**Electric running humanoid: product brief**

**Who needs it and why**
- Our locomotion team and its race crew need an untethered, two-legged robot that runs outdoors at human size.
- It is a trial and race machine. It does no handling work, but must hold light props.

**Goals and targets**
- Height: 1.80 m, within 20 mm.
- Mass: 55 kg ready to run.
- Speed: 10 km/h sustained, 12 km/h in bursts.
- Landing case: 1,850 N upward under the ball of one foot.
- Running time: 25 minutes on a charge.
- Hands: 1 kg each.
- Vision: the way ahead, and the ground from 1 to 3 m in front.

**Use and service**
- Dry roads, with dust and grit.
- One person changes the battery with one hand tool.
- Whatever wears against the road can be bought in any town and changed at the trackside.
- A stop on the robot and a stop by radio must each cut motor power. The computers stay on, so that the log survives.

**Must fit**
- Our chargers and benches: 48 V nominal.
- Our test gantry, which lifts and catches the robot by two DIN 580 eye bolts, M8.

**Volume and cost**
- 20 robots a year.
- Parts and assembly: €60,000 a robot. This has to hold from the first year's batch.

**Who makes it**
- A small robotics workshop with its own machinists.
- No budget for moulds or dies.
- Two fitters assemble everything, so repeated work should be the same work.

The designer's answer:

**What a landing asks of each joint**

A 400 mm thigh, a 380 mm shank and 70 mm from ankle to road put the hip at 850 mm. The crown stands 957 mm above that.

I take the ball of the foot 100 mm ahead of the ankle, so 1,850 N asks 185 Nm of ankle pitch. The leg plane lies 74 mm outside the hip's roll axis: 1,850 × 0.074 = 137 Nm of roll. Braking with 0.3 of the load on the same arm asks 41 Nm of yaw. Hip pitch and knee depend on the stride: 300 Nm on either carries the full load only up to 300 / 1,850 = 0.16 m from its axis.

At 12 km/h the knee folds about 75° in 0.2 s. That is 6.5 rad/s on average and about 10 in mid-swing. I aim for 15 rad/s at hip and knee.

**Twenty axes from four drives**

Each leg needs three axes at the hip, one at the knee and two at the ankle. Each arm gets four, to swing against the legs. Waist, neck, wrists and fingers stay fixed, because every drive there adds mass above the hip.

One drive size would suit the fitters best. But the largest weighs about 3.2 kg by estimate, and twenty of them make 64 kg, more than the whole robot may weigh. Four sizes come to about 32 kg:

- Large, 146 mm across, 300 Nm peak: hip pitch and knee.
- Medium, 112 mm, 180 Nm: hip roll and yaw.
- Ankle, 78 mm, 95 Nm: two in each shank.
- Small, 64 mm, 50 Nm: shoulders and elbows.

All four share one build: a bonded frameless motor, a two-stage planetary reducer, a crossed roller bearing under the output, a lip seal against dust, and a drive board with both encoders. The fitters learn one sequence, with one ring more in the Large and no heat pad in the Small, and repeat it twenty times a robot.

**Three drives round one hip**

Roll comes first, then yaw, then pitch. The roll drive sits at the back of the pelvis and turns a cradle. A ball bearing in the front yoke holds the cradle's other end, so the leg does not hang from the drive alone. The yaw drive sits in the cradle, and the pitch drive lies inboard of the thigh.

That sets the stance. Half the thigh is 32 mm, the output face takes 11 and the drive 74, which is 117 mm inboard of a leg plane 152 mm from the middle. The two pitch drives are then 70 mm apart. The legs share only about 20° of inward roll before these meet, and the controller must prevent it.

**Keeping the knee motor off the knee**

A drive at the knee is simplest, but 3.2 kg at 0.4 m adds 0.5 kg m² to every swing. I put it on the hip pitch axis, outboard, and run a rod down inside the thigh. Crank and lever are both 60 mm, so the knee turns one to one. The lever leans 17.5°, which shares the 145° range evenly about the rod's best angle.

At the ends of the range the effective arm is 60 × cos 72.5° = 18.04 mm, and peak torque puts 300 / 0.01804 = 16.6 kN into the rod. An 18 × 16 mm bar in 7075 sees 58 MPa and buckles at about 27 kN. Its eyes keep only 2 × 5 × 16 mm beside the needle bearings, which makes 104 MPa before notch and press fit; their fatigue life must be worked out before release. The crank runs in two bearings. The rod pulls 23 mm from the needle bearing and 35.5 mm from the drive's roller bearing, so they take 10 and 6.6 kN.

The outboard drive reaches 258 mm from the middle, so a straight arm has to swing about 10° out to pass it.

**Two motors on one ankle**

A Medium drive on ankle pitch gives 180 Nm, short of 185, and roll would still need its own. Two Ankle drives across the shank work together instead. Each has a 65 mm crank and a rod to the heel, 65 mm behind the ankle. Moving together they give 190 Nm of pitch. Moving apart they give 2 × 95 × 38 / 65 = 111 Nm of roll. They cannot give both peaks at once.

The rods pull up at the heel with 185 / 0.065 = 2.8 kN, so the ankle joint carries 4.7 kN. On each axis two bushes share that, so each sees 2.35 kN on 12 × 7 mm, or 28 MPa. Steel pins in PTFE-lined bushes suit that slow, heavily loaded swing.

**A sole from a sports shop**

A moulded sole needs a mould and a stock of spares. An ordinary EU 38 running shoe needs neither. A printed last fills it, screwed to a milled foot plate with a 20 mm rib along each edge, and the shoe is laced on.

**A torso built round the pack**

The 48 V, 15 Ah pack is the heaviest bought part, so it sits lowest, straight on the waist deck. It slides out backwards on two rails. A clamp that comes off with the door holds it at half its height. Electronics stand above it on a panel, with two fans behind.

Sides, panel and top are 6061 plates screwed edge to edge. At 8 mm, a side or the panel leaves 2 mm of metal beside an M4 thread. Two posts on the top plate take the eye bolts.

One camera looks ahead from the head. A second, at the waist, is tilted 40° down.

**Metal and nylon for twenty robots**

The main leg and arm links are milled from 7075, and the pins that turn in bearings are steel. Castings would need patterns for pieces made 20 to 40 times a year. Hip cradles, hip brackets, upper arms and forearm spines fit either side, which halves their programs.

Covers are nylon, printed from powder and painted. A mould for the chest alone, at a guess €15,000, would put €750 on each of the first year's robots. Printing also lets covers carry their own screw posts and vents. The large torso covers have 2 mm walls.

**Power, wires and the stop**

A power board feeds eight fused branches: hip pitch and knee, ankles, hip roll and yaw, and arm, on each side. Power and data run in chains from drive to drive, one in each arm and two in each leg. Loops that flex are held on both sides of the joint.

The stop button behind the neck and the radio receiver share one loop, which opens two switches in the motor supply. The computers are fed ahead of those switches. When braking drives push the motor supply above 57.5 V, a resistor burns the surplus.

There are no brakes, which saves mass, so a stopped robot sinks. The gantry must be ready for that; handlers cannot catch 63 kg. When the supply goes, each drive board must short its motor's windings, so that the joints give way slowly; the currents at running speed have to be worked out. It can still topple, at a run some metres past where it was stopped, so off the gantry handlers keep out of its path and stop it by radio from at least twice its own height away, because a raised arm reaches well past the head.

**Assembly and service**

Drives are built on the bench. Then come the pelvis with its hips, the cage, legs, arms, neck and covers, with the harnesses fitted along the way. A drive comes out whole, once the links round it are taken apart. The battery door has two M4 screws.

**Check against the brief**

The model that follows has no shorted windings, no tested life for the cradle and no calculated one for the knee rod's eyes, and it cannot be released without all three.

Height is met at 1,807 mm. Mass is missed: I estimate 63 kg, 15 % over, even with slotted housings and pocketed links. The drives are half of that, and the landing already asks more of the hip than they give, so the buyer has to say whether 63 kg will do.

Speed is to be tested. The joints are fast enough on paper, but heat in a long run is not proven.

The landing is partly missed. With the foot level and the load on its centre line the ankle just reaches it on paper, 190 Nm against 185. A load 2 mm to one side is already too much, so the ankle needs stronger drives or a longer heel lever. With the ankle 0.18 m ahead of the hip, a load 30 mm in front of the ankle asks 390 Nm of hip pitch and one on the ball 520, against 300. The hip then yields, so the controller must land the foot closer in: for a load on the ball, at most 300 / 1,850 − 0.1 = 0.06 m ahead. Whether it can run like that is open; if not, hip pitch needs a stronger drive. The structure is to be tested. The hip cradle has the least margin: an estimated 205 MPa at each landing, in an alloy without a true fatigue limit. A broken one drops the robot at a run, so a fatigue test must set the number of landings after which cradles are replaced. The knee's needle bearings are loaded at their ends and need inspection after the first long runs; their life under that load has to be calculated first.

Running time is to be tested: 720 Wh gives 30 minutes at a mean of 1.44 kW. One kilogram in each hand is met, but on a straight arm for short holds only. Straight out, arm and load ask about 17 Nm of a shoulder rated at 16 continuous and 50 peak. For long holds the elbow must be bent square, which brings the kilogram 0.4 m closer in: 17 − 9.81 × 0.4 = 13 Nm.

The view ahead is met: the slot in the head leaves the upper camera its whole field. The ground view is met too. The lower camera stands 1.13 m up and sees from about 0.5 to nearly 6 m ahead, though a raised knee crosses the picture.

The battery change is met with one hex key, and the sole with a shop shoe. Both stops and the 48 V supply are met in the layout; the stop loop still has to be proven on the first robot. The posts take the M8 eye bolts, but a catch isn't shown: posts, screws and the 6 mm top plate must be sized for the jerk of 63 kg before the gantry relies on them. Dust is to be tested: the drive outputs are sealed, but the torso is vented and has no filters in the model yet; it needs them, or coated boards.

Cost is not costed, so €60,000 a robot isn't shown; parts, machining and assembly hours have to be priced before the first batch is ordered. Shared drives, links that fit both sides and printed covers serve it, and they suit 20 robots a year without moulds or dies.

design.py (build123d, millimetres) builds the pieces and their assembly, and ends with product, the parts list, where each made piece names the folder of its shop programs. Its other words: bodies: what moves as one, the first standing still; joins: how the copies of a body hold; joints: a tree, each at 0 in the pose drawn; loops: pins that close a linkage; couples: gears, screws, belts and cables; order: each copy with the way it comes from, and how far; show: about six seconds of the product at work; yearly: how many are made in a year; spec: the ratings, loads, sizes and flows of such a product; drives: what moves each axis; tools: tool points with their payload; balances: it walks, flies, swims or balances; harnesses: wires and cables with their ends, holds and runs, cut to length. Part 1 of 5:

FILE: design.py
"""Links are drawn for the left side with the limb straight: x forward, y outward, z up, origin on the joint that carries them."""
import functools
import math
from collections import defaultdict
from dataclasses import dataclass

from build123d import *


X, Y, Z = Vector(1, 0, 0), Vector(0, 1, 0), Vector(0, 0, 1)


def at(origin, z=Z, x=None):
    """A place with its axis along z."""
    return Plane(origin=origin, x_dir=x, z_dir=z).location


def polar(radius, angle):
    return radius * math.cos(math.radians(angle)), radius * math.sin(math.radians(angle))


def circle_of(count, diameter, start=None):
    """Places on a bolt circle, straddling +x unless a start angle is given."""
    first = 180 / count if start is None else start
    return [Pos(*polar(diameter / 2, first + 360 * k / count)) for k in range(count)]


@dataclass(eq=False)
class Screws:
    """A set of like screws. Places lie on the joint face and point to the head; grip is what lies under the head."""
    d: float
    length: float
    grip: float
    places: list
    sunk: float = 0
    standard: str = "ISO4762"


# ---- Skeleton
THIGH, SHANK, ANKLE_HEIGHT = 400, 380, 70
HIP_Y, LEG_Y, ROLL_Z = 78, 152, 150
SHOULDER_Y, SHOULDER_Z, UPPER_ARM, FOREARM = 225, 610, 280, 300
LEFT, RIGHT = 1, -1
SIDE_NAME = {LEFT: "left", RIGHT: "right"}

# Ranges from straight limbs. Positive: outward, toes out, forward, bent, toes up.
# They are each joint's own: the two legs share 20 degrees of inward roll, a straight arm passes the hip at 10 degrees out,
# and a bent arm turns fully in only when raised.
# Waist, neck and wrists have no axes
RANGES = {"hip roll": (-30, 35), "hip yaw": (-45, 45), "hip pitch": (-40, 120), "knee": (0, 145),
          "ankle pitch": (-50, 40), "ankle roll": (-25, 25),
          "shoulder pitch": (-160, 160), "shoulder roll": (-10, 150), "shoulder yaw": (-90, 90), "elbow": (0, 140)}
POSE = {RIGHT: {"hip roll": -3, "hip yaw": -7, "hip pitch": 41, "knee": 54,
                "shoulder pitch": -7, "shoulder roll": 10, "shoulder yaw": -7, "elbow": 107},
        LEFT: {"hip roll": -4, "hip yaw": 6, "hip pitch": -2, "knee": 49, "ankle pitch": 38, "ankle roll": 0,
               "shoulder pitch": 12, "shoulder roll": 8, "shoulder yaw": 0, "elbow": 109}}

# ---- Fits and fasteners; cap screws are class 12.9, button screws 10.9, and all but the door's are set with threadlocker
LEAD, SLIP, PRESS, GLUE, GAP = 0.5, 0.04, 0.02, 0.06, 1
BEARING_FIT = 0.006  # a thin bearing is this tight on its shaft (k5), and as loose in its housing (H6)
PITCH = {2.5: 0.45, 3: 0.5, 4: 0.7, 5: 0.8, 6: 1.0, 8: 1.25, 10: 1.5}
CLEARANCE = {2.5: 2.9, 3: 3.4, 4: 4.5, 5: 5.5, 6: 6.6, 8: 8.4}
COUNTERBORE = {3: 6.2, 4: 8, 5: 9.5, 6: 11}
CAP_HEAD = {2.5: 4.5, 3: 5.5, 4: 7, 5: 8.5, 6: 10, 8: 13}
HEX_KEY = {2.5: 2, 3: 2.5, 4: 3, 5: 4, 6: 5, 8: 6}
SCREW_LENGTHS = (12, 16, 20, 25, 30, 35)
WALL, SHELL, SEAM, BOARD = 2.5, 2, 0.6, 1.6  # SHELL: the large sintered covers


@dataclass(eq=False)
class Header:
    """A right-angle socket; two stand side by side on each drive board."""
    name: str
    nets: str           # pin by pin
    wide: float
    high: float
    pegs: tuple         # behind the mouth, apart
    latch: float        # how far behind the mouth the plug's latch reaches
    plug: float         # how far the plug stands out
    tie: float          # from the plug to the tie that takes the cable's pull


@dataclass(eq=False)
class Module:
    """One size of joint module. Its axis is z, the mounting shoulder z = 0, the output toward +z, the sockets toward +x."""
    name: str
    d: float            # housing
    circle: float       # of mounting and tie screws
    nose: tuple         # pilot diameter, length (the link's plate is as thick)
    mount: tuple        # count, thread, length
    tie: tuple          # count, thread, length, standard
    output: tuple       # count, thread, circle
    pilot: tuple        # spigot, bore
    dowel: tuple        # through the output: diameter, length
    pin: tuple          # two take the ring gear's torque: diameter, length
    seal: tuple         # bore, outside, width
    roller: tuple       # crossed roller bearing: bore, outside, width
    roller_z: float
    presser: float      # thickness of the ring that squeezes it; 0 where the ring gear does
    gear: tuple         # reducer: diameter, length
    nest: tuple         # its rear boss, which in the hip sizes holds the first stage inside the rotor: diameter, length
    sun: tuple          # pitch diameter, knurled shank, face width
    planet: tuple       # of the output stage: pin, face width
    motor: tuple        # stator, air gap, rotor bore, stack, room for the end turns
    ball: tuple         # rotor bearings: bore, outside, width
    ring: tuple         # rotor encoder's magnet: bore, outside
    board: tuple        # diameter, screw circle, x of the sockets' mouths
    header: Header
    terminal: tuple     # the motor's five pins: radius, pitch, diameter
    pad: tuple          # squeezed between the drive's bridge and the housing: length, width, thickness
    slots: tuple        # in the front housing's wall, for weight: width, depth
    cap: float          # raised middle of the rear cover
    ratio: int
    torque: tuple       # rated, peak, N m
    speed: int          # degrees a second

    def __post_init__(self):
        self.face = self.nose[1] + GAP
        self.gear_front = self.roller_z - self.roller[2]
        self.gear_back = self.gear_front - self.gear[1]
        self.split = self.gear_back + 2 * RING_FLANGE
        self.nest_end = self.gear_back - self.nest[1]
        self.first_stage = self.nest_end + self.ball[2] + 1.5
        self.sun_top = self.first_stage + self.sun[2] + 1
        self.shim_z = self.gear_front - SHIM
        self.ring_front = self.gear_front - (self.presser + 0.5 if self.presser else 0)
        self.planet_front = min(self.gear_front - CARRIER_PLATE, self.ring_front) - 0.5
        self.thread = self.roller[2] + 2
        self.web = self.nest_end - 1
        self.stack_front = self.gear_back - self.motor[4]
        self.stack_back = self.stack_front - self.motor[3]
        self.wall = self.stack_back - self.motor[4]
        self.cover_seat = self.wall - 2
        self.floor = self.cover_seat - 1
        self.tail = self.wall - self.ball[2] - (2 if self.ring[1] < self.ball[1] - 3 else 3)
        self.board_z = self.tail - SENSOR_GAP
        self.back = self.board_z - math.ceil(self.header.high) - 3.5
        self.brim = self.back if self.cap == self.d else self.cover_seat - WALL
        self.sockets = [way * (self.header.wide + SOCKET_GAP) / 2 for way in (-1, 1)]
        self.port = (self.board[2] - self.header.latch - COVER_WALL, self.header.wide + SOCKET_GAP / 2 + SHROUD_PLAY + COVER_WALL)
        self.terminals = [Pos(-self.terminal[0], self.terminal[1] * k) for k in range(-2, 3)]
        self.race = (self.roller[0] + self.roller[1]) / 2
        self.collar = self.roller[0] + 3
        self.shim = (self.roller[0], max(self.collar + 1, self.seal[0]))
        self.nested = self.first_stage < self.split
        # Pitch diameters of the output ring, the first ring and the output sun
        self.gear_room = max(self.race + 1, self.gear[0] - 10)
        self.first_room = self.nest[0] - 6 if self.nested else self.gear_room
        self.output_sun = self.gear_room / (self.ratio / (1 + self.first_room / self.sun[0]) - 1)
        self.ties = Screws(*self.tie[1:3], self.split - self.brim,
                           [at((0, 0, self.split), -Z, X) * p for p in circle_of(self.tie[0], self.circle)], standard=self.tie[3])
        self.pins = [Pos(0, 0, self.split - RING_FLANGE) * p for p in circle_of(2, self.circle, 0)]
        self.board_place = at((0, 0, self.board_z), -Z, X)
        self.board_screws = Screws(2.5, 6, BOARD, [self.board_place * p for p in circle_of(4, self.board[1])])

    def mount_screws(self, seat):
        count, d, length = self.mount
        return Screws(d, length, self.nose[1] - d - 0.3, [seat * p for p in circle_of(count, self.circle)], d + 0.3)

    def output_screws(self, hub):
        """Through link and flange into the planet carrier's steel hub, which lies inside the roller bearing, ahead of the gears."""
        place, thick, sunk = hub
        count, d, circle = self.output
        length = max(n for n in SCREW_LENGTHS if n <= thick - sunk + self.face - self.roller_z + self.thread - 1.5 * PITCH[d])
        return Screws(d, length, thick - sunk, [place * p for p in circle_of(count, circle)], sunk)


# ---- Joint modules
RING_FLANGE, SENSOR_GAP, SPIGOT, DOWEL_PROUD, COVER_WALL, BOARD_POST = 2, 1.5, 2.5, 4, 1.5, 5.5
OUTPUT_MAGNET, ENCODER_ROD, RING_MAGNET, PHASE_SLOT = (3, 2), (4, 54), 1.5, 6
FLUTE_R, FLUTE_FLANGE = 5.5, 5
SLOT_LAND = 5  # from a screw's or pin's centre to the end of a wall slot
PIN_FLOAT = 0.3  # ring gear and planet carrier are centred by spigots; their pins take only torque, in radial slots that leave this much each way
FLANGE_HOLE, ROTOR_HOLES = 11, (6, 52, 20)  # for weight, in the medium output flange and the large rotor
GEAR_WALL, CARRIER_PLATE, GEAR_RIM, GEAR_PLAY, PLANETS = 1.5, 3, 3.5, 0.3, 3
SOLDER_PLAY = 0.3  # of the motor's pins in the board's plated holes
# A roller bearing's split outer ring is squeezed by a presser, which stops short of the housing by twice what the ring's width may lack.
# Its inner ring lies on a shim, chosen so that the ring stands proud of the hub and the output flange nips it.
PRESSER_GAP, SHIM, NIP, FLANGE_COLLAR = 0.2, 0.5, 0.02, 2
WAVE_WASHER = (0.8, 1)  # fitted height, height as drawn
WAVE_STOCK = {19: (0.15, 2, 0.1), 24: (0.25, 1.8, 0.2)}  # by the rotor bearing's outside: strip, free height, grams
SOCKET_GAP, SHROUD_PLAY, PORT_CORNER, TIE_FINGER, SOCKET_CAP = 1.6, 0.25, 4.5, (5, 3), 3
MICRO_FIT_4 = Header("Micro-Fit 2x2", "+48V GND CANH CANL", 10.2, 8.5, (4.6, 0), 6, 8, 8)
MINI_FIT_6 = Header("Mini-Fit 2x3", "+48V GND CANH +48V GND CANL", 13.8, 11.9, (6.6, 8.4), 8, 11, 9)
MINI_FIT_12 = Header("Mini-Fit 2x6", "ANKLES ANKLES GND GND CANH CANL +48V +48V +48V GND GND GND", 26.4, 11.9, (6.6, 21), 8, 11, 15)
# At peak torque the output stages' teeth, 7 to 9 wide, bear 600 MPa or less at the root.
SMALL = Module("Small", d=64, circle=57.5, nose=(48, 6), mount=(6, 3, 8), tie=(4, 3, 50, "ISO4762"), output=(6, 4, 27),
               pilot=(16, 10), dowel=(3, 20), pin=(3, 22), seal=(35, 42, 4), roller=(40, 51, 5), roller_z=-3.5, presser=0,
               gear=(51, 22), nest=(23, 2.5), sun=(9, 7, 4), planet=(6, 7.5), motor=(50, 31, 24, 12, 3), ball=(10, 19, 5), ring=(9, 18),
               board=(50, 42, 26.3), header=MICRO_FIT_4, terminal=(19, 3.2, 1.2), pad=None, slots=(3.5, 15), cap=64,
               ratio=36, torque=(16, 50), speed=800)
ANKLE = Module("Ankle", d=78, circle=71.5, nose=(60, 6), mount=(8, 3, 8), tie=(4, 3, 35, "ISO4762"), output=(6, 5, 36),
               pilot=(22, 16), dowel=(4, 20), pin=(3, 22), seal=(45, 52, 4), roller=(50, 66, 8), roller_z=-3, presser=0,
               gear=(66, 22), nest=(23, 2.5), sun=(9, 7, 5), planet=(8, 7), motor=(64, 42, 34, 14, 3), ball=(10, 19, 5), ring=(9, 18),
               board=(60, 52, 31), header=MINI_FIT_6, terminal=(24, 3.6, 2), pad=(8, 18, 7), slots=(3, 12), cap=65,
               ratio=36, torque=(32, 95), speed=750)
MEDIUM = Module("Medium", d=112, circle=104, nose=(92, 9), mount=(8, 4, 12), tie=(6, 4, 35, "ISO4762"), output=(6, 6, 48),
                pilot=(32, 26), dowel=(5, 24), pin=(4, 24), seal=(70, 78, 5), roller=(60, 90, 13), roller_z=-3, presser=0,
                gear=(94, 18), nest=(51, 13), sun=(11, 10, 9), planet=(10, 9), motor=(95, 67, 58, 12, 4), ball=(15, 24, 5), ring=(13, 20),
                board=(88, 78, 45.9), header=MINI_FIT_6, terminal=(38, 4, 2.5), pad=(18, 26, 6), slots=(5.5, 14), cap=94,
                ratio=25, torque=(55, 180), speed=860)
LARGE = Module("Large", d=146, circle=137, nose=(122, 10), mount=(8, 5, 12), tie=(6, 4, 40, "ISO4762"), output=(8, 6, 58),
               pilot=(44, 38), dowel=(5, 24), pin=(4, 25), seal=(80, 90, 5), roller=(70, 100, 13), roller_z=3, presser=6,
               gear=(128, 18), nest=(45, 15), sun=(13, 10, 11), planet=(12, 9), motor=(128, 96, 86, 14, 4), ball=(15, 24, 5), ring=(13, 20),
               board=(99, 91, 42), header=MINI_FIT_12, terminal=(43, 4, 2.5), pad=(18, 26, 6), slots=(5.5, 10), cap=105,
               ratio=20, torque=(90, 300), speed=860)
PRESSER, PRESSER_SPIGOT = (91, 120, 109), 1.2  # bore, outside, screw circle
PRESSER_SCREWS = Screws(4, 12, 2.4, [at((0, 0, LARGE.gear_front - PRESSER_SPIGOT), -Z, X) * p for p in circle_of(8, PRESSER[2])], 2.4, "ISO7380")
CAP_RING, CAP_NOTCHES = (92, 0.5), (12, 9)  # the turned step on a hip drum's cap, and the ring of notches in its edge

# ---- End stops: a hardened pin in the link that carries the module; in the arms it runs in a groove of the next link
OVERTRAVEL, ARM_STOP_PIN, STOP_GROOVE, YAW_STOP_PIN, YAW_STOP_R = 3, (5, 10), (6, 3.3), (8, 14), 53

# ---- Stub shafts of the hip cradles, on 6905 bearings
STUB_BEARING, STUB_HEAD, STUB_SEAT, STUB_CIRCLE, STUB_LIP = (25, 42, 9), (30, 3), 5, 14, 38


def stub_screws(place):
    """place: the face that the bearing's inner ring stands on."""
    return Screws(4, 20, 13, [place * Pos(0, 0, -STUB_SEAT) * p for p in circle_of(3, STUB_CIRCLE)], 4)


# ---- Pelvis; origin midway between the hip pitch axes
DECK_Z, BULKHEAD_X, YOKE_X = (210, 222), (-78, -69), (71, 81)
DECK_PLAN = [(95, 56, 20), (60, 114, 20), (-70, 114, 20), (-108, 76, 20)]
DECK_POCKETS = [(x, way * y, long, wide) for way in (1, -1)
                for x, y, long, wide in ((-32, 34, 62, 62), (21, 34, 36, 62), (-93, 22, 20, 38), (-90, 66, 14, 20), (55, 60, 22, 58), (81, 21, 16, 38))]
DECK_CABLE_WAY = (55, 0, 24, 48)
BULKHEAD_WINDOW = [(-36, 201, 7), (0, 140, 7), (36, 201, 7)]
BULKHEAD_R, YOKE_R = 60, 27
ROLL_SEAT = at((BULKHEAD_X[0], HIP_Y, ROLL_Z), X, (0, *polar(1, 202.5)))
BULKHEAD_SCREWS = Screws(5, 14, 5, [Pos(sum(BULKHEAD_X) / 2, y, DECK_Z[0]) for y in (-98, -58, 58, 98)], 7)
YOKE_SCREWS = Screws(5, 14, 6.5, [Pos(sum(YOKE_X) / 2, y, DECK_Z[0]) for y in (-66, -50, 50, 66)], 5.5)
APRON_ROWS = [(YOKE_X[1], -60, 60, 92, 209, 5), (88, -58, 58, 95, 208, 5), (93, -53, 53, 100, 205, 4.5), (97, -45, 45, 108, 200, 4)]
APRON_SCREWS = Screws(4, 10, 3, [at((YOKE_X[1], y, 186), X) for y in (-33, 33)], 25)
HOOD_PROFILE, HOOD_HALF = [(-108, 222, 0), (-118, 222, 6), (-160, 202, 10), (-160, 168, 0)], 66
HOOD_SCREWS = Screws(4, 10, 3, [at((-108, y, 215), -X) for y in (-50, 50)], 40)
HOOD_SCREW_WAY = (-131, 22, 9)  # squares the rim where each screw passes the slope: x, length, width
SKIRT_PROFILE = [(114, 222, 0), (118, 222, 1.5), (120, 208, 3), (142, 190, 14), (159, 152, 0), (156.7, 151, 0), (140, 188.4, 12), (114, 209.6, 0)]
SKIRT_SIDE = [(-66, 230, 0), (-76, 150, 22), (68, 150, 22), (54, 230, 0)]
SKIRT_SCREWS = Screws(3, 8, 2.5, [at((x, SKIRT_PROFILE[0][0], sum(DECK_Z) / 2), Y) for x in (-35, 22)], 6)

# ---- Hip cradle; origin where roll and yaw cross
CRADLE_BACK, CRADLE_FRONT, CRADLE_FLOOR = (-68, -58), (58, 70), (-51, -42)
CRADLE_R, CRADLE_HUB, CRADLE_LUG, CRADLE_FILLET, DRIVER_HOLE = 60, 36, 16, 1.5, 12
YAW_STOPS = [Pos(*polar(YAW_STOP_R, angle), CRADLE_FLOOR[1] - YAW_STOP_PIN[1]) for angle in (-11, 191)]  # they meet the hip bracket's flanks
ROLL_HUB = (at((CRADLE_BACK[0], 0, 0), X, Y), 10, 6)
YAW_SEAT = at((0, 0, CRADLE_FLOOR[1]), -Z, (*polar(1, 225), 0))
CRADLE_STUB = at((YOKE_X[0], 0, 0), X, Z)

# ---- Hip bracket; origin where yaw and pitch cross
THIGH_HALF, THIGH_PLATE, DRUM_R, DRUM_ROOM = 32, 10, 81, 78
BRACKET_TOP, BRACKET_R, BRACKET_RING, BRACKET_FILLET = (86, 98), 38, 78, 4
BRACKET_STOP = 5  # the height over which its flanks are square, where the yaw stop pins meet them
# Two ribs beside the pitch module take the leg's sideways moment from the top plate down to the module's second row of screws
BRACKET_RIB, BRACKET_RIB_END = 20, 26
BRACKET_BAY = (28.5, 10.5)  # between the ribs, for the yaw flange's screw heads: half width, corner radius
BRACKET_Y = LEG_Y - HIP_Y - THIGH_HALF - LARGE.face
YAW_HUB = (at((0, 0, BRACKET_TOP[1]), -Z, -Y), 12, 0)
PITCH_SEAT = at((0, BRACKET_Y, 0), Y, -Z)

# ---- Thigh; outlines are circles (x, z, radius; negative where hollow) with a belt drawn round them
THIGH_INSIDE = THIGH_HALF - THIGH_PLATE
THIGH_EAR = polar(84, 45)
THIGH_OUTLINE = [(*THIGH_EAR, 7), (0, 0, DRUM_R), (-20, -60, 55), (-121, -335, -100), (0, -THIGH, 27), (-2, -250, 60), (120, -84, -60), (0, 0, DRUM_R)]
THIGH_ROOM = [(100, -30, 0), (-50, -30, 0), (-52, -88, 6), (-63, -104, 8), (-51, -164, 7), (-33, -180, 7), (-44, -200, 7),
              (-35, -244, 8), (-19, -260, 6), (-15, -291, 3), (-70, -291, 0), (-70, -440, 0), (100, -440, 0)]
THIGH_POCKETS = [[(-54, -86, 7), (-38, -166, 7), (44, -86, 7)], [(46, -98, 7), (-30, -174, 7), (42, -252, 7)],
                 [(-34, -190, 7), (-12, -286, 7), (36, -264, 7)], [(-12, -300, 7), (-12, -318, 7), (10, -326, 7), (10, -368, 7), (27, -368, 7), (46, -272, 7)]]
# Between the drum and the knee's fork the plates are thinned from inside, and the three pockets there keep a thinner web
THIGH_RELIEF = [(100, -86, 0), (-59, -86, 10), (-46, -162, 7), (-30, -180, 7), (-40, -200, 7), (-32, -240, 8), (-16, -258, 8), (-12, -290, 7), (100, -238, 0)]
THIGH_RELIEF_Y, THIGH_WEB, FORK_WEB = THIGH_INSIDE + 4, 2, 3
THIGH_WINDOW = [(-14, -222, 7), (-3, -262, 7)]
THIGH_CABLE_WAY = (-22, -112, 30)
DRUM_HOLES = (8, 116, 22)
THIGH_SCREWS = Screws(5, 35, 24.5, [at((x, 0, z), Y) for x, z in (THIGH_EAR, (-66, -58), (-44, -180), (-24, -281))], 7.5)
THIGH_DOWELS, THIGH_DOWEL = [(-62, -80), (-27, -267)], (4, 16)
KNEE_SEAT = at((0, THIGH_HALF, 0), -Y, (polar(1, 247.5)[0], 0, polar(1, 247.5)[1]))
GUARD_FRONT, GUARD_SKIRT, GUARD_WALL, GUARD_PLAY = [(63.8, -64), (60.6, -86), (58.4, -250), (58.4, -286)], (46, 44), 2, 0.2
GUARD_RELIEF = 112  # within this radius of the hip it is narrower, to pass the hip bracket
GUARD_CROWN = (70.5, 11)  # its ridge passes over the knee rod: x, half width
GUARD_SCREWS = {way: Screws(3, 8, GUARD_WALL + GUARD_PLAY, [at((x, way * THIGH_HALF, z), Y * way) for x, z in ((53, -116), (51, -236))],
                            standard="ISO7380") for way in (1, -1)}

# ---- Knee linkage, a parallelogram
# Peak torque puts 5 kN into the rod at mid range and 16.6 kN at its ends; the rod buckles at 27 kN, and its needles bear 32 kN.
KNEE_CRANK, LEVER_LEAN, CRANK_DISC = 60, 17.5, 38
KNEE_ROD, NEEDLE = (18, 16, 17), (18, 24, 16)  # bar width, thickness, eye radius; HN1816
THRUST_WASHER, ROD_WASHER, KNEE_WASHER = 1, 30, 38
END_PLAY = 0.15  # at each washer; washers, boss and fork together scatter by 0.18
FORK_GAP, FORK_HALF, FORK_R = KNEE_ROD[1] / 2 + THRUST_WASHER + END_PLAY, 17, 16
# Both of the crank's cheeks are whole discs, joined by a web over the half that the rod never sweeps. The eye lies below the web's edge.
CRANK_DIP, CRANK_WEB, CRANK_FILLET, CRANK_HOLLOW = 20, -2, 3, 42
CRANK_EYE = polar(KNEE_CRANK, -CRANK_DIP)
CRANK_PIN = Rot(0, CRANK_DIP, 0) * at((KNEE_CRANK, 0, 0), -Y, X)
# A stub on the far cheek, with a hardened inner ring, runs in an HK3512 in the inner thigh's hub.
# Of the rod's 16.6 kN that bearing takes 10 (it bears 21), and the module's roller bearing 6.6 (it bears 27).
CRANK_BEARING, CRANK_STUB, CRANK_PLAY, THIGH_HUB_R = (35, 42, 12), (22, 30, 12.5), 0.3, 37
THIGH_HUB_Y = -FORK_HALF - CRANK_PLAY
PITCH_HUB = (at((0, -THIGH_HALF, 0), Y, -Z), THIGH_HALF + THIGH_HUB_Y, 6.7)
ROD_PIN_HEAD, ROD_PIN_END, ROD_PIN_BORE, ROD_CLIP = (22, 2), 3.5, 7.5, (12, 23, 1.3)
LEVER = polar(KNEE_CRANK, 90 - LEVER_LEAN)
# Just past the range, well short of dead centre, crank and shank each meet their own stops, so that no blow passes through the rod.
KNEE_OVERTRAVEL, KNEE_STOP, SHANK_POST_R = 2, 9, 67
# Seen from each pivot, the angle between the eye and a post that touches the crank's flank, or the shank's eye
CRANK_BESIDE = math.degrees(math.acos((CRANK_DISC - FORK_R) / KNEE_CRANK) - math.acos((CRANK_DISC + KNEE_STOP) / KNEE_CRANK))
SHANK_BESIDE = math.degrees(math.acos((SHANK_POST_R ** 2 + KNEE_CRANK ** 2 - (FORK_R + KNEE_STOP) ** 2) / (2 * SHANK_POST_R * KNEE_CRANK)))
EYE_AT_STOP = 90 - LEVER_LEAN + KNEE_OVERTRAVEL
KNEE_STOP_ANGLE = EYE_AT_STOP + CRANK_BESIDE
CRANK_POST = polar(KNEE_CRANK, -KNEE_STOP_ANGLE)
SHANK_STOP = polar(SHANK_POST_R, EYE_AT_STOP + SHANK_BESIDE)
SHANK_POST = SHANK_STOP[0], SHANK_STOP[1] - THIGH  # the shank's hollow meets it when folded
KNEE_FACE = THIGH_HALF - LARGE.face
KNEE_HUB = (at((0, KNEE_FACE, 0), -Y, -Z), KNEE_FACE - FORK_GAP, 6.5)
# The shank turns on two BK2512 needle cups; the trunnions' flanges are the knee's caps.
KNEE_CUP, TRUNNION_FLANGE, TRUNNION_LONG, TRUNNION_BORE = (25, 32, 12), (48, 3, 37), 20, (16, 17.5)
CUP_BOTTOM = 2.7  # the most that the closed end takes of a cup's length; the trunnion stops 0.45 short of it
TRUNNIONS = {way: at((0, way * THIGH_HALF, -THIGH), Y * way, Z) for way in (1, -1)}
TRUNNION_SCREWS = Screws(4, 12, TRUNNION_FLANGE[1], circle_of(6, TRUNNION_FLANGE[2]), standard="ISO7380")

# ---- Shank; the upper ankle module drives outboard, the lower inboard
SHANK_HALF, SHANK_WEB, ANKLE_DRUM, ANKLE_SEAT_Y = 19, 2.5, 42.5, 36.5
KNEE_BOSS = (40, THIGH_INSIDE - THRUST_WASHER - END_PLAY)
ANKLE_MOTORS = {1: (11, -106), -1: (8, -189)}
SHANK_OUTLINE = [(*LEVER, FORK_R), (0, 0, 22), (-59, -50, -40), (*ANKLE_MOTORS[1], ANKLE_DRUM), (*ANKLE_MOTORS[-1], ANKLE_DRUM),
                 (-114, -272, -100), (0, -SHANK, 14), (122, -282, -100), (*ANKLE_MOTORS[-1], ANKLE_DRUM), (*ANKLE_MOTORS[1], ANKLE_DRUM)]
SHIN_HALF, SHIN_TOP = 14, -236
SHIN_POCKETS = [[(5, -254, 14), (4, -276, 12)], [(3, -304, 11), (2, -322, 10)]]
SHANK_CABLE_WAY, KNEE_SLOT_END, LEVER_ROOT = (14, -46, 42, 20, 10), -22, 30
ANKLE_SEATS = {way: at((x, way * ANKLE_SEAT_Y, z), Y * way, (polar(1, turn)[0], 0, polar(1, turn)[1]))
               for (way, (x, z)), turn in zip(ANKLE_MOTORS.items(), (90, 30))}

# ---- Ankle and foot; origin where pitch and roll cross
ANKLE_BUSH, ANKLE_FLANGE, ANKLE_FORK, ANKLE_R, ANKLE_THROAT = (12, 14, 7), (20, 1), (15, 22), 14, 34  # ISO 3547 flanged bush
CROSS_HALF, CROSS_ARM, CROSS_SEAT, ANKLE_PIN_HEAD, ANKLE_PLAY = 14.5, 9, 5, (18, 2), 0.1
ANKLE_PIN_GRIP = ANKLE_FORK[1] - CROSS_HALF + CROSS_SEAT + ANKLE_PLAY + ANKLE_PIN_HEAD[1]
CROSS_SCREWS = {axis: Screws(5, 20, ANKLE_PIN_GRIP, [at(w * (CROSS_HALF - CROSS_SEAT), w) for w in (way, -way)], standard="ISO7380")
                for axis, way in (("roll", X), ("pitch", Y))}
ANKLE_CRANK, CRANK_THICK, CRANK_ENDS, CRANK_WAIST = 65, 8, (24, 10), (38, 41, 30)
CRANK_BOSS = 5  # raises its tip, so that the rod passes the hub and the lower module with the toes down and the foot rolled
ANKLE_HUB = (Pos(), CRANK_THICK, 5.2)
# Rod ends to ISO 12240-4, series E, size 10; necked spacers take them down to M6 and let them swing 32 degrees, which is enough up to the stops.
BALL, BALL_SLEEVE, BALL_NECK, ROD_EYE, ROD_NECK = 16, (6, 12, 22), 8.5, (29, 7), (15, 43)
ROD_D, ROD_THREAD, ROD_ENGAGED, LOCKNUT = 10, 25, 15, (16, 5)
HEEL_BALL, HEEL_R, HEEL_FOOT = (-65, 38, 6), 8, (13, 17, 10)  # the post's half length, half width and half waist
HEEL_HORN = (-57, 18, 5, 6)  # it meets the shin 4 degrees past the range: x, z, radius, half width
HEEL_CANT = 7  # the ball screws slope, to stand square to the rods
HEEL_BALLS = {way: at((HEEL_BALL[0], way * HEEL_BALL[1], HEEL_BALL[2]), (0, *polar(way, -way * HEEL_CANT))) for way in (1, -1)}
HEEL_BALL_SCREW, CRANK_BALL_SCREW = (Screws(6, long, BALL_SLEEVE[2], [Pos(0, 0, -BALL_SLEEVE[2] / 2)]) for long in (35, 30))
CRANK_BALL_Y = ANKLE_SEAT_Y + ANKLE.face + CRANK_THICK + CRANK_BOSS + BALL_SLEEVE[2] / 2
CRANK_DROOP = 1  # of its tip with the foot level; crank and rod stay short of dead centre at all of the ankle's stops
ROD_CENTRES = {way: round(math.dist((x - ANKLE_CRANK, CRANK_BALL_Y, z + SHANK - CRANK_DROOP), HEEL_BALL)) for way, (x, z) in ANKLE_MOTORS.items()}
# The shank's cheeks meet the clevis's floor at 27 degrees of roll
FOOT_Z, CLEVIS_FLOOR, CLEVIS_HALF, CLEVIS_WAIST = (-50, -42), -22.5, 16, (14, -15.5, -6.5)
FOOT_PLAN = [(-68, 0, 24), (85, -6, 24), (114, 0, 20), (85, 6, 24)]
# A rib along each edge carries the ankle's moment from the ball of the foot past the clevis to the heel post
FOOT_BALL, FOOT_RIB_TOP, FOOT_CHANNEL = 100, -22, 20
FOOT_RIB = [(-86, FOOT_Z[1], 0), (120, FOOT_Z[1], 0), (12, FOOT_RIB_TOP, 40), (-56, FOOT_RIB_TOP, 10)]
FOOT_POCKETS = [(72, y, 64, 11) for y in (-13.5, 13.5)]
CLEVIS_SCREWS = Screws(5, 12, 2.8, [at((x, y, FOOT_Z[1]), -Z) for x in (-15, 15) for y in (-7.5, 7.5)], 5.2)
HEEL_SCREWS = Screws(5, 12, 2.8, [at((HEEL_BALL[0] + x, y, FOOT_Z[1]), -Z) for x in (-7, 7) for y in (-11, 11)], 5.2)
# Rows of sculpted bodies: station, two widths, two heights, fullness
SHOE_ROWS = [(-110, -13, 13, -60, 24, 3), (-103, -27, 27, -63, 26, 4), (-85, -38, 38, -65, 24, 4), (-40, -41, 41, -65, 22, 4), (20, -45, 46, -65, 14, 4),
             (60, -49, 50, -65, 0, 3.5), (105, -49, 49, -61, -15, 3.5), (138, -39, 36, -56, -21, 3.5), (153, -26, 21, -52, -26, 3), (159, -13, 7, -48, -33, 2.5)]
SOLE_PLAN = [(-72, 0, 42), (90, -3, 48), (127, -3, 36), (88, 3, 48)]
SOLE_SIDE = [(-120, -48, 0), (-114, -ANKLE_HEIGHT, 12), (90, -ANKLE_HEIGHT, 150), (168, -50, 0), (168, -40, 0), (90, -54, 150)]
SHOE_COLLAR = [(-108, 40, 0), (-95, -11, 14), (-10, -13, 40), (36, 30, 0), (36, 40, 0)]
SHOE_MOUTH = [(-70, 0, 28), (0, 0, 34), (34, 0, 28), (0, 0, 34)]
# The last is a foot of size EU 38, 243 by 84; the shoe's padded collar closes over its heel cup
SHOE_ROOM_PLAN = [(-70, 0, 31), (82, -10, 32), (118, 0, 24), (82, 10, 32)]
SHOE_ROOM_SIDE = [(-110, FOOT_Z[0], 0), (150, FOOT_Z[0], 0), (150, -36, 0), (56, -17, 0), (-110, -17, 0)]
SHOE_LACES = [(64, -1), (76, -5), (88, -10), (100, -14)]
# Its instep meets the shin 4 degrees past the range, as the heel post does the other way
LAST_INSTEP, LAST_INSTEP_HALF, LAST_RIM, LAST_PLAY = [(31, FOOT_Z[1], 0), (31, 12.5, 3), (44, 12.5, 6), (60, FOOT_Z[1], 0)], 8, -39, 0.3
LAST_SCREWS = Screws(4, 14, 7, [Pos(x, 0, FOOT_Z[1]) for x in (-36, 62, 112)], 30)

# ---- Torso cage
CAGE_Y, CAGE_X, CAGE_TOP, PANEL_X, PANEL_Z = (88, 96), (-62, 50), (646, 652), (-58, -50), (390, 640)
CAGE_WINDOWS = [(-6, 305, 80, 128), (-6, 422, 80, 86), (-6, 519, 80, 88)]
CAGE_FOOT_SCREWS = Screws(4, 16, 7.5, [at((x, sum(CAGE_Y) / 2, DECK_Z[1]), -Z) for x in (-48, -20, 8, 36)], 4.5)
CAGE_TOP_SCREWS = Screws(4, 14, 6, [Pos(x, sum(CAGE_Y) / 2, CAGE_TOP[0]) for x in (-46, 0, 40)])
PANEL_SCREWS = Screws(4, 14, 8, [at((sum(PANEL_X) / 2, CAGE_Y[0], z), Y) for z in (400, 490, 570)])
TOP_PLAN = [(48, CAGE_Y[1], 6), (-54, CAGE_Y[1], 6), (-54, 22, 8), (-88, 16, 8)]
TOP_CABLE_WAY, TOP_WINDOWS = (-26, 0, 16, 30), [(x, way * y, long, wide) for way in (1, -1) for x, y, long, wide in ((-30, 54, 26, 52), (24, 36, 28, 34))]
# The gantry's eye bolts, DIN 580 M8, seat on two posts that reach through the collar, so that their rings turn clear of it.
LIFTING_POST, LIFTING_FOOT, LIFTING_PILOT = (20, 44), (28, 3, 14), (14, 1.5)  # seat and height; foot, its rim and its cone; pilot
LIFTING_PLACES = [Pos(0, y, CAGE_TOP[1]) for y in (-72, 72)]
LIFTING_THREAD = Screws(8, 13, 0, [Pos(0, 0, LIFTING_POST[1])])
LIFTING_SCREW = Screws(8, 20, CAGE_TOP[1] - CAGE_TOP[0] - LIFTING_PILOT[1], [at((0, 0, -LIFTING_PILOT[1]), -Z)])
BATTERY, BATTERY_X, BATTERY_LIP = (120, 140, 150), -28, (4, 4)
BATTERY_BACK, BATTERY_TOP = BATTERY_X - BATTERY[0] / 2, DECK_Z[1] + BATTERY[2]
BATTERY_OUTLET, BATTERY_BUTTON = (26, 30, 14), (0, 120, 6)  # both behind the door: the XT90 socket's block on top, the power button on the end
BATTERY_GRIP = (0, 26, 60, 18)  # low, so that a pull does not tip the pack in its rails
BATTERY_KEY = (5, 25, BATTERY_TOP + 3)  # a lug of the panel, which the socket's block strikes if the pack is back to front
RAIL, RAIL_PLAY, RAIL_LEAD = (100, 16, 10), (0.5, 0.3), (8, 3)
RAIL_PLACES = [at((BATTERY_X + 12, way * (BATTERY[1] / 2 + RAIL_PLAY[0]), DECK_Z[1]), Z, X * way) for way in (1, -1)]
RAIL_SCREWS = Screws(4, 14, 5.5, [Pos(x, 10, 0) for x in (-38, 38)], 4.5)
# At half its height the pack is clamped between a stop bar across the cage and a bow with two rubber pads, which comes off with the door.
CLAMP_Z, BATTERY_STOP, CLAMP_BOW = DECK_Z[1] + BATTERY[2] / 2, (14, 18), (6, 20)
STOP_X = BATTERY_X + (BATTERY[0] + BATTERY_STOP[0]) / 2
STOP_SCREWS = Screws(4, 16, 8, [at((STOP_X + 1, CAGE_Y[0], CLAMP_Z + z), Y) for z in (-4.5, 4.5)])
DOOR_PAD, DOOR_PAD_Y, DOOR_GAP = (20, 14, 3), (-48, 48), 2.5
BRAKE_RESISTOR, RESISTOR_TABS = (70, 30, 13), (90, 16, 2)
RESISTOR_PLACE = at((41, -CAGE_Y[1], 365), -Y, Z)
RESISTOR_SCREWS = Screws(3, 8, RESISTOR_TABS[2], [Pos(x, 0) for x in (-40, 40)])
POWER_BOARD, POWER_STANDOFF = (160, 84), 8
POWER_PLACE = at((PANEL_X[1] + POWER_STANDOFF, 0, 434), X, Y)
POWER_HOLES = [(x, y) for x in (-75, 0, 75) for y in (-37, 37)]
POWER_SCREWS = Screws(3, 6, BOARD, [POWER_PLACE * Pos(x, y) for x, y in POWER_HOLES])
PANEL_WINDOWS = [(0, 541, 22, 76), *((way * y, z, wide, high) for way in (1, -1) for y, z, wide, high in ((38, 434, 64, 64), (43, 502, 46, 22), (43, 586, 46, 36)))]
COMPUTER, FAN, FAN_BORE = (80, 110, 48), (50, 50, 10), 46
COMPUTER_PLACES = [at((PANEL_X[1], y, 541), X, Y) for y in (-43, 43)]
COMPUTER_HOLES = [(x, y) for x in (-30, 30) for y in (-45, 45)]
FAN_HOLES = [(x, y) for x in (-20, 20) for y in (-20, 20)]
PANEL_THICK, PANEL_FIELD = 5, 78  # it is milled down from behind, between two rails for the side screws
FAN_PLACES = [p * at((0, 0, -PANEL_THICK), -Z, X) for p in COMPUTER_PLACES]
FAN_SCREWS = Screws(3, 14, FAN[2], [p * Pos(x, y) for p in FAN_PLACES for x, y in FAN_HOLES])
SENSOR_BOX, SENSOR_HOLES = (44, 28, 20), [(-16, 0), (16, 0)]
SENSOR_PLACES = [at((PANEL_X[1], y, 620), X, Y) for y in (-54, 54)]
UNIT_SCREWS = Screws(3, 12, PANEL_THICK, [p * at((x, y, 0), -Z) for places, holes in ((COMPUTER_PLACES, COMPUTER_HOLES), (SENSOR_PLACES, SENSOR_HOLES))
                                          for p in places for x, y in holes])
STOP_BUTTON, BUTTON_HOLE = Pos(-74, 0, CAGE_TOP[1]), 16.2
CAMERA, CAMERA_HOLES = (25, 90, 25), [(0, -22.5), (0, 22.5)]  # depth camera: two M3, 45 apart
CAMERA_PORT, CAMERA_TILT, UNIT_THREAD = 37, 40, 8
BELLY_CAMERA = Pos(75, 0, 284) * Rot(0, 90 + CAMERA_TILT, 0)
BELLY_CAMERA_SCREWS = Screws(3, 6, 3, [BELLY_CAMERA * at((x, y, 0), -Z) for x, y in CAMERA_HOLES], 12)

# ---- Torso covers. A ring is the left half of a section: front, front side, back side and back corner, then the corners' rounding.
TORSO_RINGS = [([(92, 50, 223), (56, 110, 223), (-62, 110, 223), (-99, 76, 223)], 0.12),
               ([(130, 50, 484), (62, 130, 540), (-64, 130, 540), (-103, 82, 520)], 0.12),
               ([(133, 52, 492), (58, 152, 562), (-62, 152, 562), (-103, 84, 545)], 0.12),
               ([(118, 54, 596), (56, 154, 610), (-62, 154, 610), (-101, 84, 605)], 0.12),
               ([(96, 50, 656), (48, 147, 656), (-54, 147, 656), (-95, 78, 656)], 0.15)]
COLLAR_RINGS = [([(96, 50, 659), (48, 147, 659), (-54, 147, 659), (-95, 78, 659)], 0.15),
                ([(80, 42, 671), (42, 106, 671), (-44, 106, 671), (-74, 54, 671)], 0.3),
                ([(60, 28, 692), (34, 64, 692), (-30, 64, 692), (-54, 32, 692)], 0.42),
                ([(44, 17, 722), (22, 39, 722), (-15, 39, 722), (-36, 17, 722)], 0.46),
                ([(37, 13, 760), (17, 32, 760), (-10, 32, 760), (-30, 13, 760)], 0.46)]
COLLAR_RIM, DOOR_TOP, COVER_BOSS = 2.4, 405, 13
CHEST_SEAM = [(50, 479), (130, 535), (200, 535)]
COVER_SCREWS = {name: Screws(4, 10, 3, [at((CAGE_X[way > 0], y * sum(CAGE_Y) / 2, z), X * way) for y in (1, -1) for z in heights], 70)
                for name, way, heights in (("belly", 1, (260, 470)), ("chest", 1, (545, 615)), ("back", -1, (430, 545)))}
COVER_SCREWS["door"] = Screws(4, 20, CLAMP_BOW[0] + 4, [at((CAGE_X[0], y * sum(CAGE_Y) / 2, CLAMP_Z), -X) for y in (1, -1)], 70)
CHEST_SLOT, POD_HALF = (0, 640, 104, 18), 49
CHEST_RIM, CHEST_RIM_SIDE = 3, [(106, 626, 0), (109.5, 626, 0), (101, 654, 0), (95.7, 654, 0)]  # a raised rim round the slot
CAMERA_POD = [(94, 245, 0), (98, 270, 0), (111, 278, 3), (101, 299, 0), (79, 299, 3), (59, 275, 3)]
FINGER_HOLE = 18
SIDE_VENT = (-71, 545, 12, 60)
BACK_VENTS = [(y, 521 + 10 * k, 48, 5) for y in (-43, 43) for k in range(5)]
ARM_CABLE_NOTCH, TIE_TONGUE = (-36, SHOULDER_Z, 28, 20), (-55, -50, 134, 152.5)
COLLAR_SEAM = (1, 0.6)  # a groove carries the torso's side seam up the neck: width, depth
COLLAR_SCREWS = Screws(4, 12, 6, [Pos(26, y, CAGE_TOP[1]) for y in (-62, 62)], 50)

# ---- Neck and head
NECK_HALF, HEAD_DECK = 10, (876, 884)
NECK_PROFILE = [(-10, CAGE_TOP[1], 0), (22, CAGE_TOP[1], 0), (22, 772, 20), (6, 812, 8), (30, 826, 12), (26, 856, 10), (10, 862, 7), (10, HEAD_DECK[0], 0),
                (-30, HEAD_DECK[0], 0), (-34, 826, 20), (-6, 770, 20)]
NECK_WINDOW = (4, 840, 16)
NECK_SLOT = (7, 714, 17, 80, 8.5)  # inside the collar
NECK_SCREWS = Screws(5, 16, 6, [at((x, 0, CAGE_TOP[1]), -Z) for x in (-2, 14)])
HEAD_DECK_SCREWS = Screws(4, 16, 8, [Pos(x, 0, HEAD_DECK[0]) for x in (-20, 0)])
HEAD_DECK_PLAN, HEAD_UPSTAND = [(70, 29, 0), (56, 29, 3), (48, 14, 7), (-40, 14, 5)], (65, 70, 29, 908)
# The camera stands close behind the visor, which leaves each lens its whole field of 87 by 58 degrees.
EYE_Z = 898
HEAD_CAMERA = at((HEAD_UPSTAND[1], 0, EYE_Z), X, -Z)
HEAD_CAMERA_SCREWS = Screws(3, 8, 5, [HEAD_CAMERA * at((x, y, 0), -Z) for x, y in CAMERA_HOLES])
HEAD_ROWS = [(-78, -14, 14, 868, 900, 2.2), (-72, -32, 32, 852, 920, 2.4), (-55, -49, 49, 842, 941, 2.6), (-20, -60, 60, 842, 955, 2.8),
             (25, -63, 63, 846, 957, 3), (70, -60, 60, 850, 951, 3.2), (94, -52, 52, 858, 944, 3.2), (106, -36, 36, 874, 934, 3)]
HEAD_SCREWS = Screws(3, 8, 3, [at((x, 14, sum(HEAD_DECK) / 2), Y) for x in (-30, 22)], 60)
HEAD_WINDOWS = [[(52, 914, 3), (92, 918, 4), (88, 938, 4), (72, 936, 4)], [(52, 864, 4), (84, 866, 4), (92, 884, 4), (62, 884, 4)],
                [(-32, 928, 2), (46, 926, 3), (34, 940, 4), (-6, 940, 4)]]
HEAD_RECESS, HEAD_RECESS_DEEP = [(-52, 886, 3), (40, 892, 4), (50, 904, 3), (-44, 900, 4)], 1  # a long sunk panel in each cheek
VISOR, HEAD_THROAT = (0, EYE_Z, 88, 26), (-12, 0, 112, 56)

# ---- Shoulder; the brackets' origin is where the three axes cross
SLEEVE, SLEEVE_FLANGE, SLEEVE_NOTCH = (69, 72, 72), (92, 5, 82), (28, 19)
SHOULDER_SEAT = at((0, CAGE_Y[1] + SLEEVE[2], SHOULDER_Z), Y, -X)
SLEEVE_SCREWS = Screws(4, 12, SLEEVE_FLANGE[1], [Pos(0, 0, -SLEEVE[2]) * p for p in circle_of(4, SLEEVE_FLANGE[2])])
ARM_PLATE, ARM_RING, ARM_BRACKET_HALF, ARM_FILLET = 8, 34, 26, 4
SHOULDER_FACE = CAGE_Y[1] + SLEEVE[2] + SMALL.face - SHOULDER_Y
SHOULDER_HUB = (at((0, SHOULDER_FACE, 0), Y, X), ARM_PLATE, 4.2)
ARM_ROLL_X, ARM_YAW_Z, ELBOW_Y = 30, -109, -29
ARM_ROLL_SEAT = at((ARM_ROLL_X, 0, 0), X, (0, *polar(1, 120)))
ARM_ROLL_HUB = (at((ARM_ROLL_X + SMALL.face, 0, 0), X, Z), ARM_PLATE, 4.2)
ARM_YAW_SEAT = at((0, 0, ARM_YAW_Z), -Z, -X)
SHOULDER_COVER, SHOULDER_CROWN = (-37.5, 17, 38), (-19, 26, 60)  # back, inner edge, outside; the crown's two ends and its angle
SHOULDER_COVER_SCREWS = Screws(3, 8, 3, [at((ARM_ROLL_X + SMALL.face + ARM_PLATE / 2, ARM_BRACKET_HALF, z), Y) for z in (-44, -98)], 14)

# ---- Upper arm, forearm and fist
ARM_TOP = ARM_YAW_Z - SMALL.face
ARM_YAW_HUB = (at((0, 0, ARM_TOP), -Z, Y), 9, 0)
ARM_HALF, ARM_RIB, ARM_RIB_END = 24, (4, 14), -240
ELBOW_SEAT = at((0, ELBOW_Y, -UPPER_ARM), -Y, (polar(1, 150)[0], 0, polar(1, 150)[1]))
# The links are turned about for the right side, so each stop pin has two holes. The roll has a pin each side of a screw.
ROLL_PINS, YAW_PINS, ELBOW_PINS = ([seat * Pos(*polar(SMALL.circle / 2, angle)) for angle in angles]
                                   for seat, angles in ((ARM_ROLL_SEAT, (10, 70, 50, 110)), (ARM_YAW_SEAT, (0, 180)), (ELBOW_SEAT, (10, -130))))
SHOULDER_PIN = Pos(SMALL.circle / 2, 0)
ARM_COVER_ROWS = [(126, -34, 34, -52, 36, 3), (165, -32, 32, -54, 34, 3.2), (215, -30, 30, -56, 34, 3.6), (262, -29, 29, -56, 38, 4)]
ARM_VENTS = [(13, -158 - 11 * k, 11, 4) for k in range(8)]
ARM_COVER_SCREWS = Screws(3, 8, 3, [at((0, ELBOW_Y, z), Y) for z in (-150, -220)], 70)
ELBOW_FACE = ELBOW_Y - SMALL.face
ELBOW_HUB = (at((0, ELBOW_FACE, 0), -Y, Z), ARM_PLATE, 4.2)
SPINE_BAR, SPINE_JOG = (24, 20), (80, 96)
SPINE_WINDOWS = [(0, -42, 15, 36), *((0, z, 15, 48) for z in (-128, -192, -254))]
FOREARM_ROWS = [(8, -38, 20, -30, 32, 3), (60, -34, 24, -31, 32, 3), (110, -32, 30, -31, 32, 3), (160, -34, 34, -32, 33, 3),
                (230, -34, 36, -32, 33, 3), (270, -36, 37, -33, 33, 2.6), (FOREARM - 4, -33, 33, -31, 31, 2.2)]
ELBOW_SCOOP = [(-60, 20, 0), (-60, -12, 0), (-26, -20, 0), (50, -121, 0), (50, 20, 0)]

SCOOP_LAND, SCOOP_LIP = 1.2, 64  # where the scoop runs out, its lip ends in a square land: height, and reach from the scoop's lower corner
CUFF_BANDS, CUFF_BAND = [(254, -39, 40, -35, 35, 2.8), (278, -38, 38, -35, 35, 2.5)], 8
STAY_Y, STAY_SHEET, INSERT = 34, 2, (4, 4)
STAY_RING, STAY_PATH, STAY_WIDTH = (0, -160, 17, 9), [(12, -166), (24, -180), (24, -244)], 7
FOREARM_SCREWS = Screws(4, 10, 3, [at((0, SPINE_BAR[1] / 2, z), Y) for z in (STAY_RING[1], -223)], 40)
STAY_HOLES = [(-13, -160), (24, -240)]
STAY_SCREWS = Screws(3, 6, STAY_SHEET, [at((x, STAY_Y, z), Y) for x, z in STAY_HOLES], standard="ISO7380")
WRIST, WRIST_SPIGOT, WRIST_KEY = (44, 22), (24, 22), 3
WRIST_SCREW = Screws(6, 20, 10, [at((0, 0, -FOREARM), -Z)], 40)
PALM_TOP = FOREARM + WRIST[1]
HAND_SCREW = Screws(4, 8, 2.5, [at((0, WRIST_SPIGOT[0] / 2, -PALM_TOP - 12), Y)], 12)
PALM_ROWS = [(PALM_TOP, -24, 24, -17, 17, 2.6), (338, -33, 33, -17, 18, 3.2), (362, -38, 38, -16, 18, 4), (400, -39, 39, -15, 17, 4.5), (418, -38, 38, -12, 14, 4.5)]
FINGER_PATH, FINGER_PITCH, FINGER = [(3, -420), (-12, -450), (-38, -443), (-42, -418)], 19, (17, 8.5)  # the fingers are fixed
KNUCKLE_SEAM = (1.2, 1)  # a groove round each finger at every joint: width, depth
THUMB_PATH, THUMB_X = [(-8, -350), (-34, -372), (-38, -398)], 36
PALM_PAD, PALM_FACE = (-7, -378, 46, 50, 3), -13
PALM_HOLLOW = (0, -377, 64, 68, 14), -10.5, 12.5  # it empties through the wrist's bore
HAND_SOCKET, HAND_SOCKET_D, HAND_SOCKET_SEAT = at((-37, 0, -215), -X), 9, 6.5
HAND_SOCKET_PITCH = 0.6  # a push-pull socket of size 0B has an M9 x 0.6 panel thread

# ---- Cable ways and holds
ARM_CABLE_HOLES, FOREARM_CABLE_HOLE = [(0, -149, 16, 26), (8, -224, 16, 22)], (0, -72, 16, 30)
PANEL_CABLE_HOLES = [(-35, 480, 6), (35, 480, 6), (0, 608, 6)]
BUNDLE, TRUNK = 6, 8.6  # across a leg's harness of one rail, and of two
TIE_MOUNT, SADDLE, GROMMET = (14, 14, 6.5), (9, 9), (8.4, 34, 2)  # saddle: width, way to its screw; grommet: bore, flange diameter and thickness
# Place, with x along the bundle, and the bundle's diameter. Ties are on bonded mounts, and on screwed saddles where a loop pulls at them.
TIES = {"deck": (at((-38, 8, DECK_Z[0]), -Z, X), BUNDLE), "cage": (at((-54, CAGE_Y[1], 525), Y, Z), 4.6),
        "hip feed": (at((STOP_X + 1, 24, CLAMP_Z + 2), X, Z), BUNDLE), "leg feed": (at((STOP_X + 1, 8, CLAMP_Z + 2), X, Z), TRUNK),
        "computer": (at((PANEL_X[1] + COMPUTER[2], 15, 560), X, Z), 4), "camera": (at((42, CAGE_Y[0], 446), -Y, Z), 4),
        "head": (at((-32, 0, HEAD_DECK[1]), Z, X), 4), "hip": (at((polar(63, 205)[0], BRACKET_Y + LARGE.brim, polar(63, 205)[1]), -Y, (-0.42, 0, 0.9)), TRUNK),
        "outer thigh": (at((8, THIGH_RELIEF_Y + THIGH_WEB, -176), Y, Z), BUNDLE), "battery": (at((-54, CAGE_Y[0], 381), -Y, X), 12.4)}
SADDLES = {"bulkhead": (at((BULKHEAD_X[0], 17, 128), -X, -Z), BUNDLE), "trunk": (at((BULKHEAD_X[1], 8, 126), X, -Z), TRUNK),
           "cradle": (at((sum(CRADLE_BACK) / 2, -CRADLE_HUB, -26), -Y, -Z), BUNDLE), "inner thigh": (at((15, -THIGH_INSIDE - FORK_WEB, -318), -Y, -Z), BUNDLE),
           "upper arm": (at((-11, ELBOW_Y, -188), Y, Z), 4.6)}
SADDLE_SCREW = Screws(3, 6, 2, [Pos(-SADDLE[1], 0)])


# ======== Sketches and features

def rounded(corners):
    """A face from corners (u, v, radius)."""
    points, edges, ends = [Vector(u, v) for u, v, _ in corners], [], []
    for k, (point, (_, _, radius)) in enumerate(zip(points, corners)):
        back, on = (points[k - 1] - point).normalized(), (points[(k + 1) % len(points)] - point).normalized()
        half = math.radians(back.get_angle(on)) / 2
        ends.append((point + back * (radius / math.tan(half)), point + on * (radius / math.tan(half))))
        if radius:
            crown = point + (back + on).normalized() * (radius / math.sin(half) - radius)
            edges.append(Edge.make_three_point_arc(ends[-1][0], crown, ends[-1][1]))
    edges += [Edge.make_line(ends[k - 1][1], ends[k][0]) for k in range(len(ends)) if (ends[k - 1][1] - ends[k][0]).length > 1e-6]
    return Face(Wire(edges))


def belt(circles):
    """The face inside a belt laid anticlockwise round circles (u, v, radius); it passes inside those with a negative radius."""
    spans = []
    for (u, v, r), (u2, v2, r2) in zip(circles, circles[1:] + circles[:1]):
        angle = math.degrees(math.atan2(v2 - v, u2 - u) - math.acos((r - r2) / math.hypot(u2 - u, v2 - v)))
        spans.append((Vector(u, v) + polar(r, angle), Vector(u2, v2) + polar(r2, angle), angle))
    edges = []
    for k, (u, v, r) in enumerate(circles):
        sweep = (spans[k][2] - spans[k - 1][2]) % 360 - (360 if r < 0 else 0)
        if r:
            edges.append(Edge.make_three_point_arc(spans[k - 1][1], Vector(u, v) + polar(r, spans[k - 1][2] + sweep / 2), spans[k][0]))
        edges.append(Edge.make_line(*spans[k][:2]))
    return Face(Wire(edges))


def disc(u, v, radius):
    return Face(Wire.make_circle(radius, Plane((u, v, 0))))


def span(u0, u1, v0, v1, radius=0):
    return rounded([(u0, v0, radius), (u1, v0, radius), (u1, v1, radius), (u0, v1, radius)])


def window(u, v, wide, high, radius=6):
    return span(u - wide / 2, u + wide / 2, v - high / 2, v + high / 2, min(radius, wide / 2, high / 2))


def both_sides(corners):
    """A plan from the corners of its left half."""
    return rounded(corners + [(x, -y, r) for x, y, r in reversed(corners)])


def arch(radius, foot, half=None):
    """A round head at the origin on a post that ends at v = foot."""
    half = half or radius
    return belt([(0, 0, radius), (math.copysign(half, foot), foot, 0), (-math.copysign(half, foot), foot, 0)])


def keyhole(radius, foot, half, blend):
    """A round head at the origin, blended into a narrower post below it."""
    flank = [(half, foot, 0), (half + blend, -math.ceil(math.sqrt((radius + blend) ** 2 - (half + blend) ** 2)), -blend)]
    return belt([(0, 0, radius), *[(-u, v, r) for u, v, r in reversed(flank)], *flank])


def arc_slot(radius, middle, sweep, wide):
    """A slot along an arc about the origin."""
    first, last, half = middle - sweep / 2, middle + sweep / 2, wide / 2
    edges = [Edge.make_three_point_arc(*(polar(r, angle) for angle in (first, middle, last))) for r in (radius - half, radius + half)]
    edges += [Edge.make_three_point_arc(polar(radius - half, angle), Vector(polar(radius, angle)) + polar(half, angle + turn), polar(radius + half, angle))
              for angle, turn in ((first, -90), (last, 90))]
    return Face(Wire(edges))


def cove(u, v, along_u, along_v):
    """The section of a fillet in an inside corner."""
    return (span(u, u + along_u, v, v + along_v) - disc(u + along_u, v + along_v, abs(along_u))).face()


def pad(axis, face, start, end, mode=Mode.ADD):
    """Extrudes a sketch between two stations of an axis. Sketches are (y, z) along x, (x, z) along y and (x, y) along z."""
    plane, way = {"x": (Plane.YZ, X), "y": (Plane.XZ, Y), "z": (Plane.XY, Z)}[axis]
    extrude(face.moved(Pos(way * min(start, end)) * plane.location), abs(end - start), dir=way, mode=mode)


def pocket(axis, face, start, end):
    pad(axis, face, start, end, Mode.SUBTRACT)


def turned(profile):
    """Revolves corners (diameter, z) about z."""
    revolve(Face(Wire.make_polygon([(d / 2, 0, z) for d, z in profile])), Axis.Z)
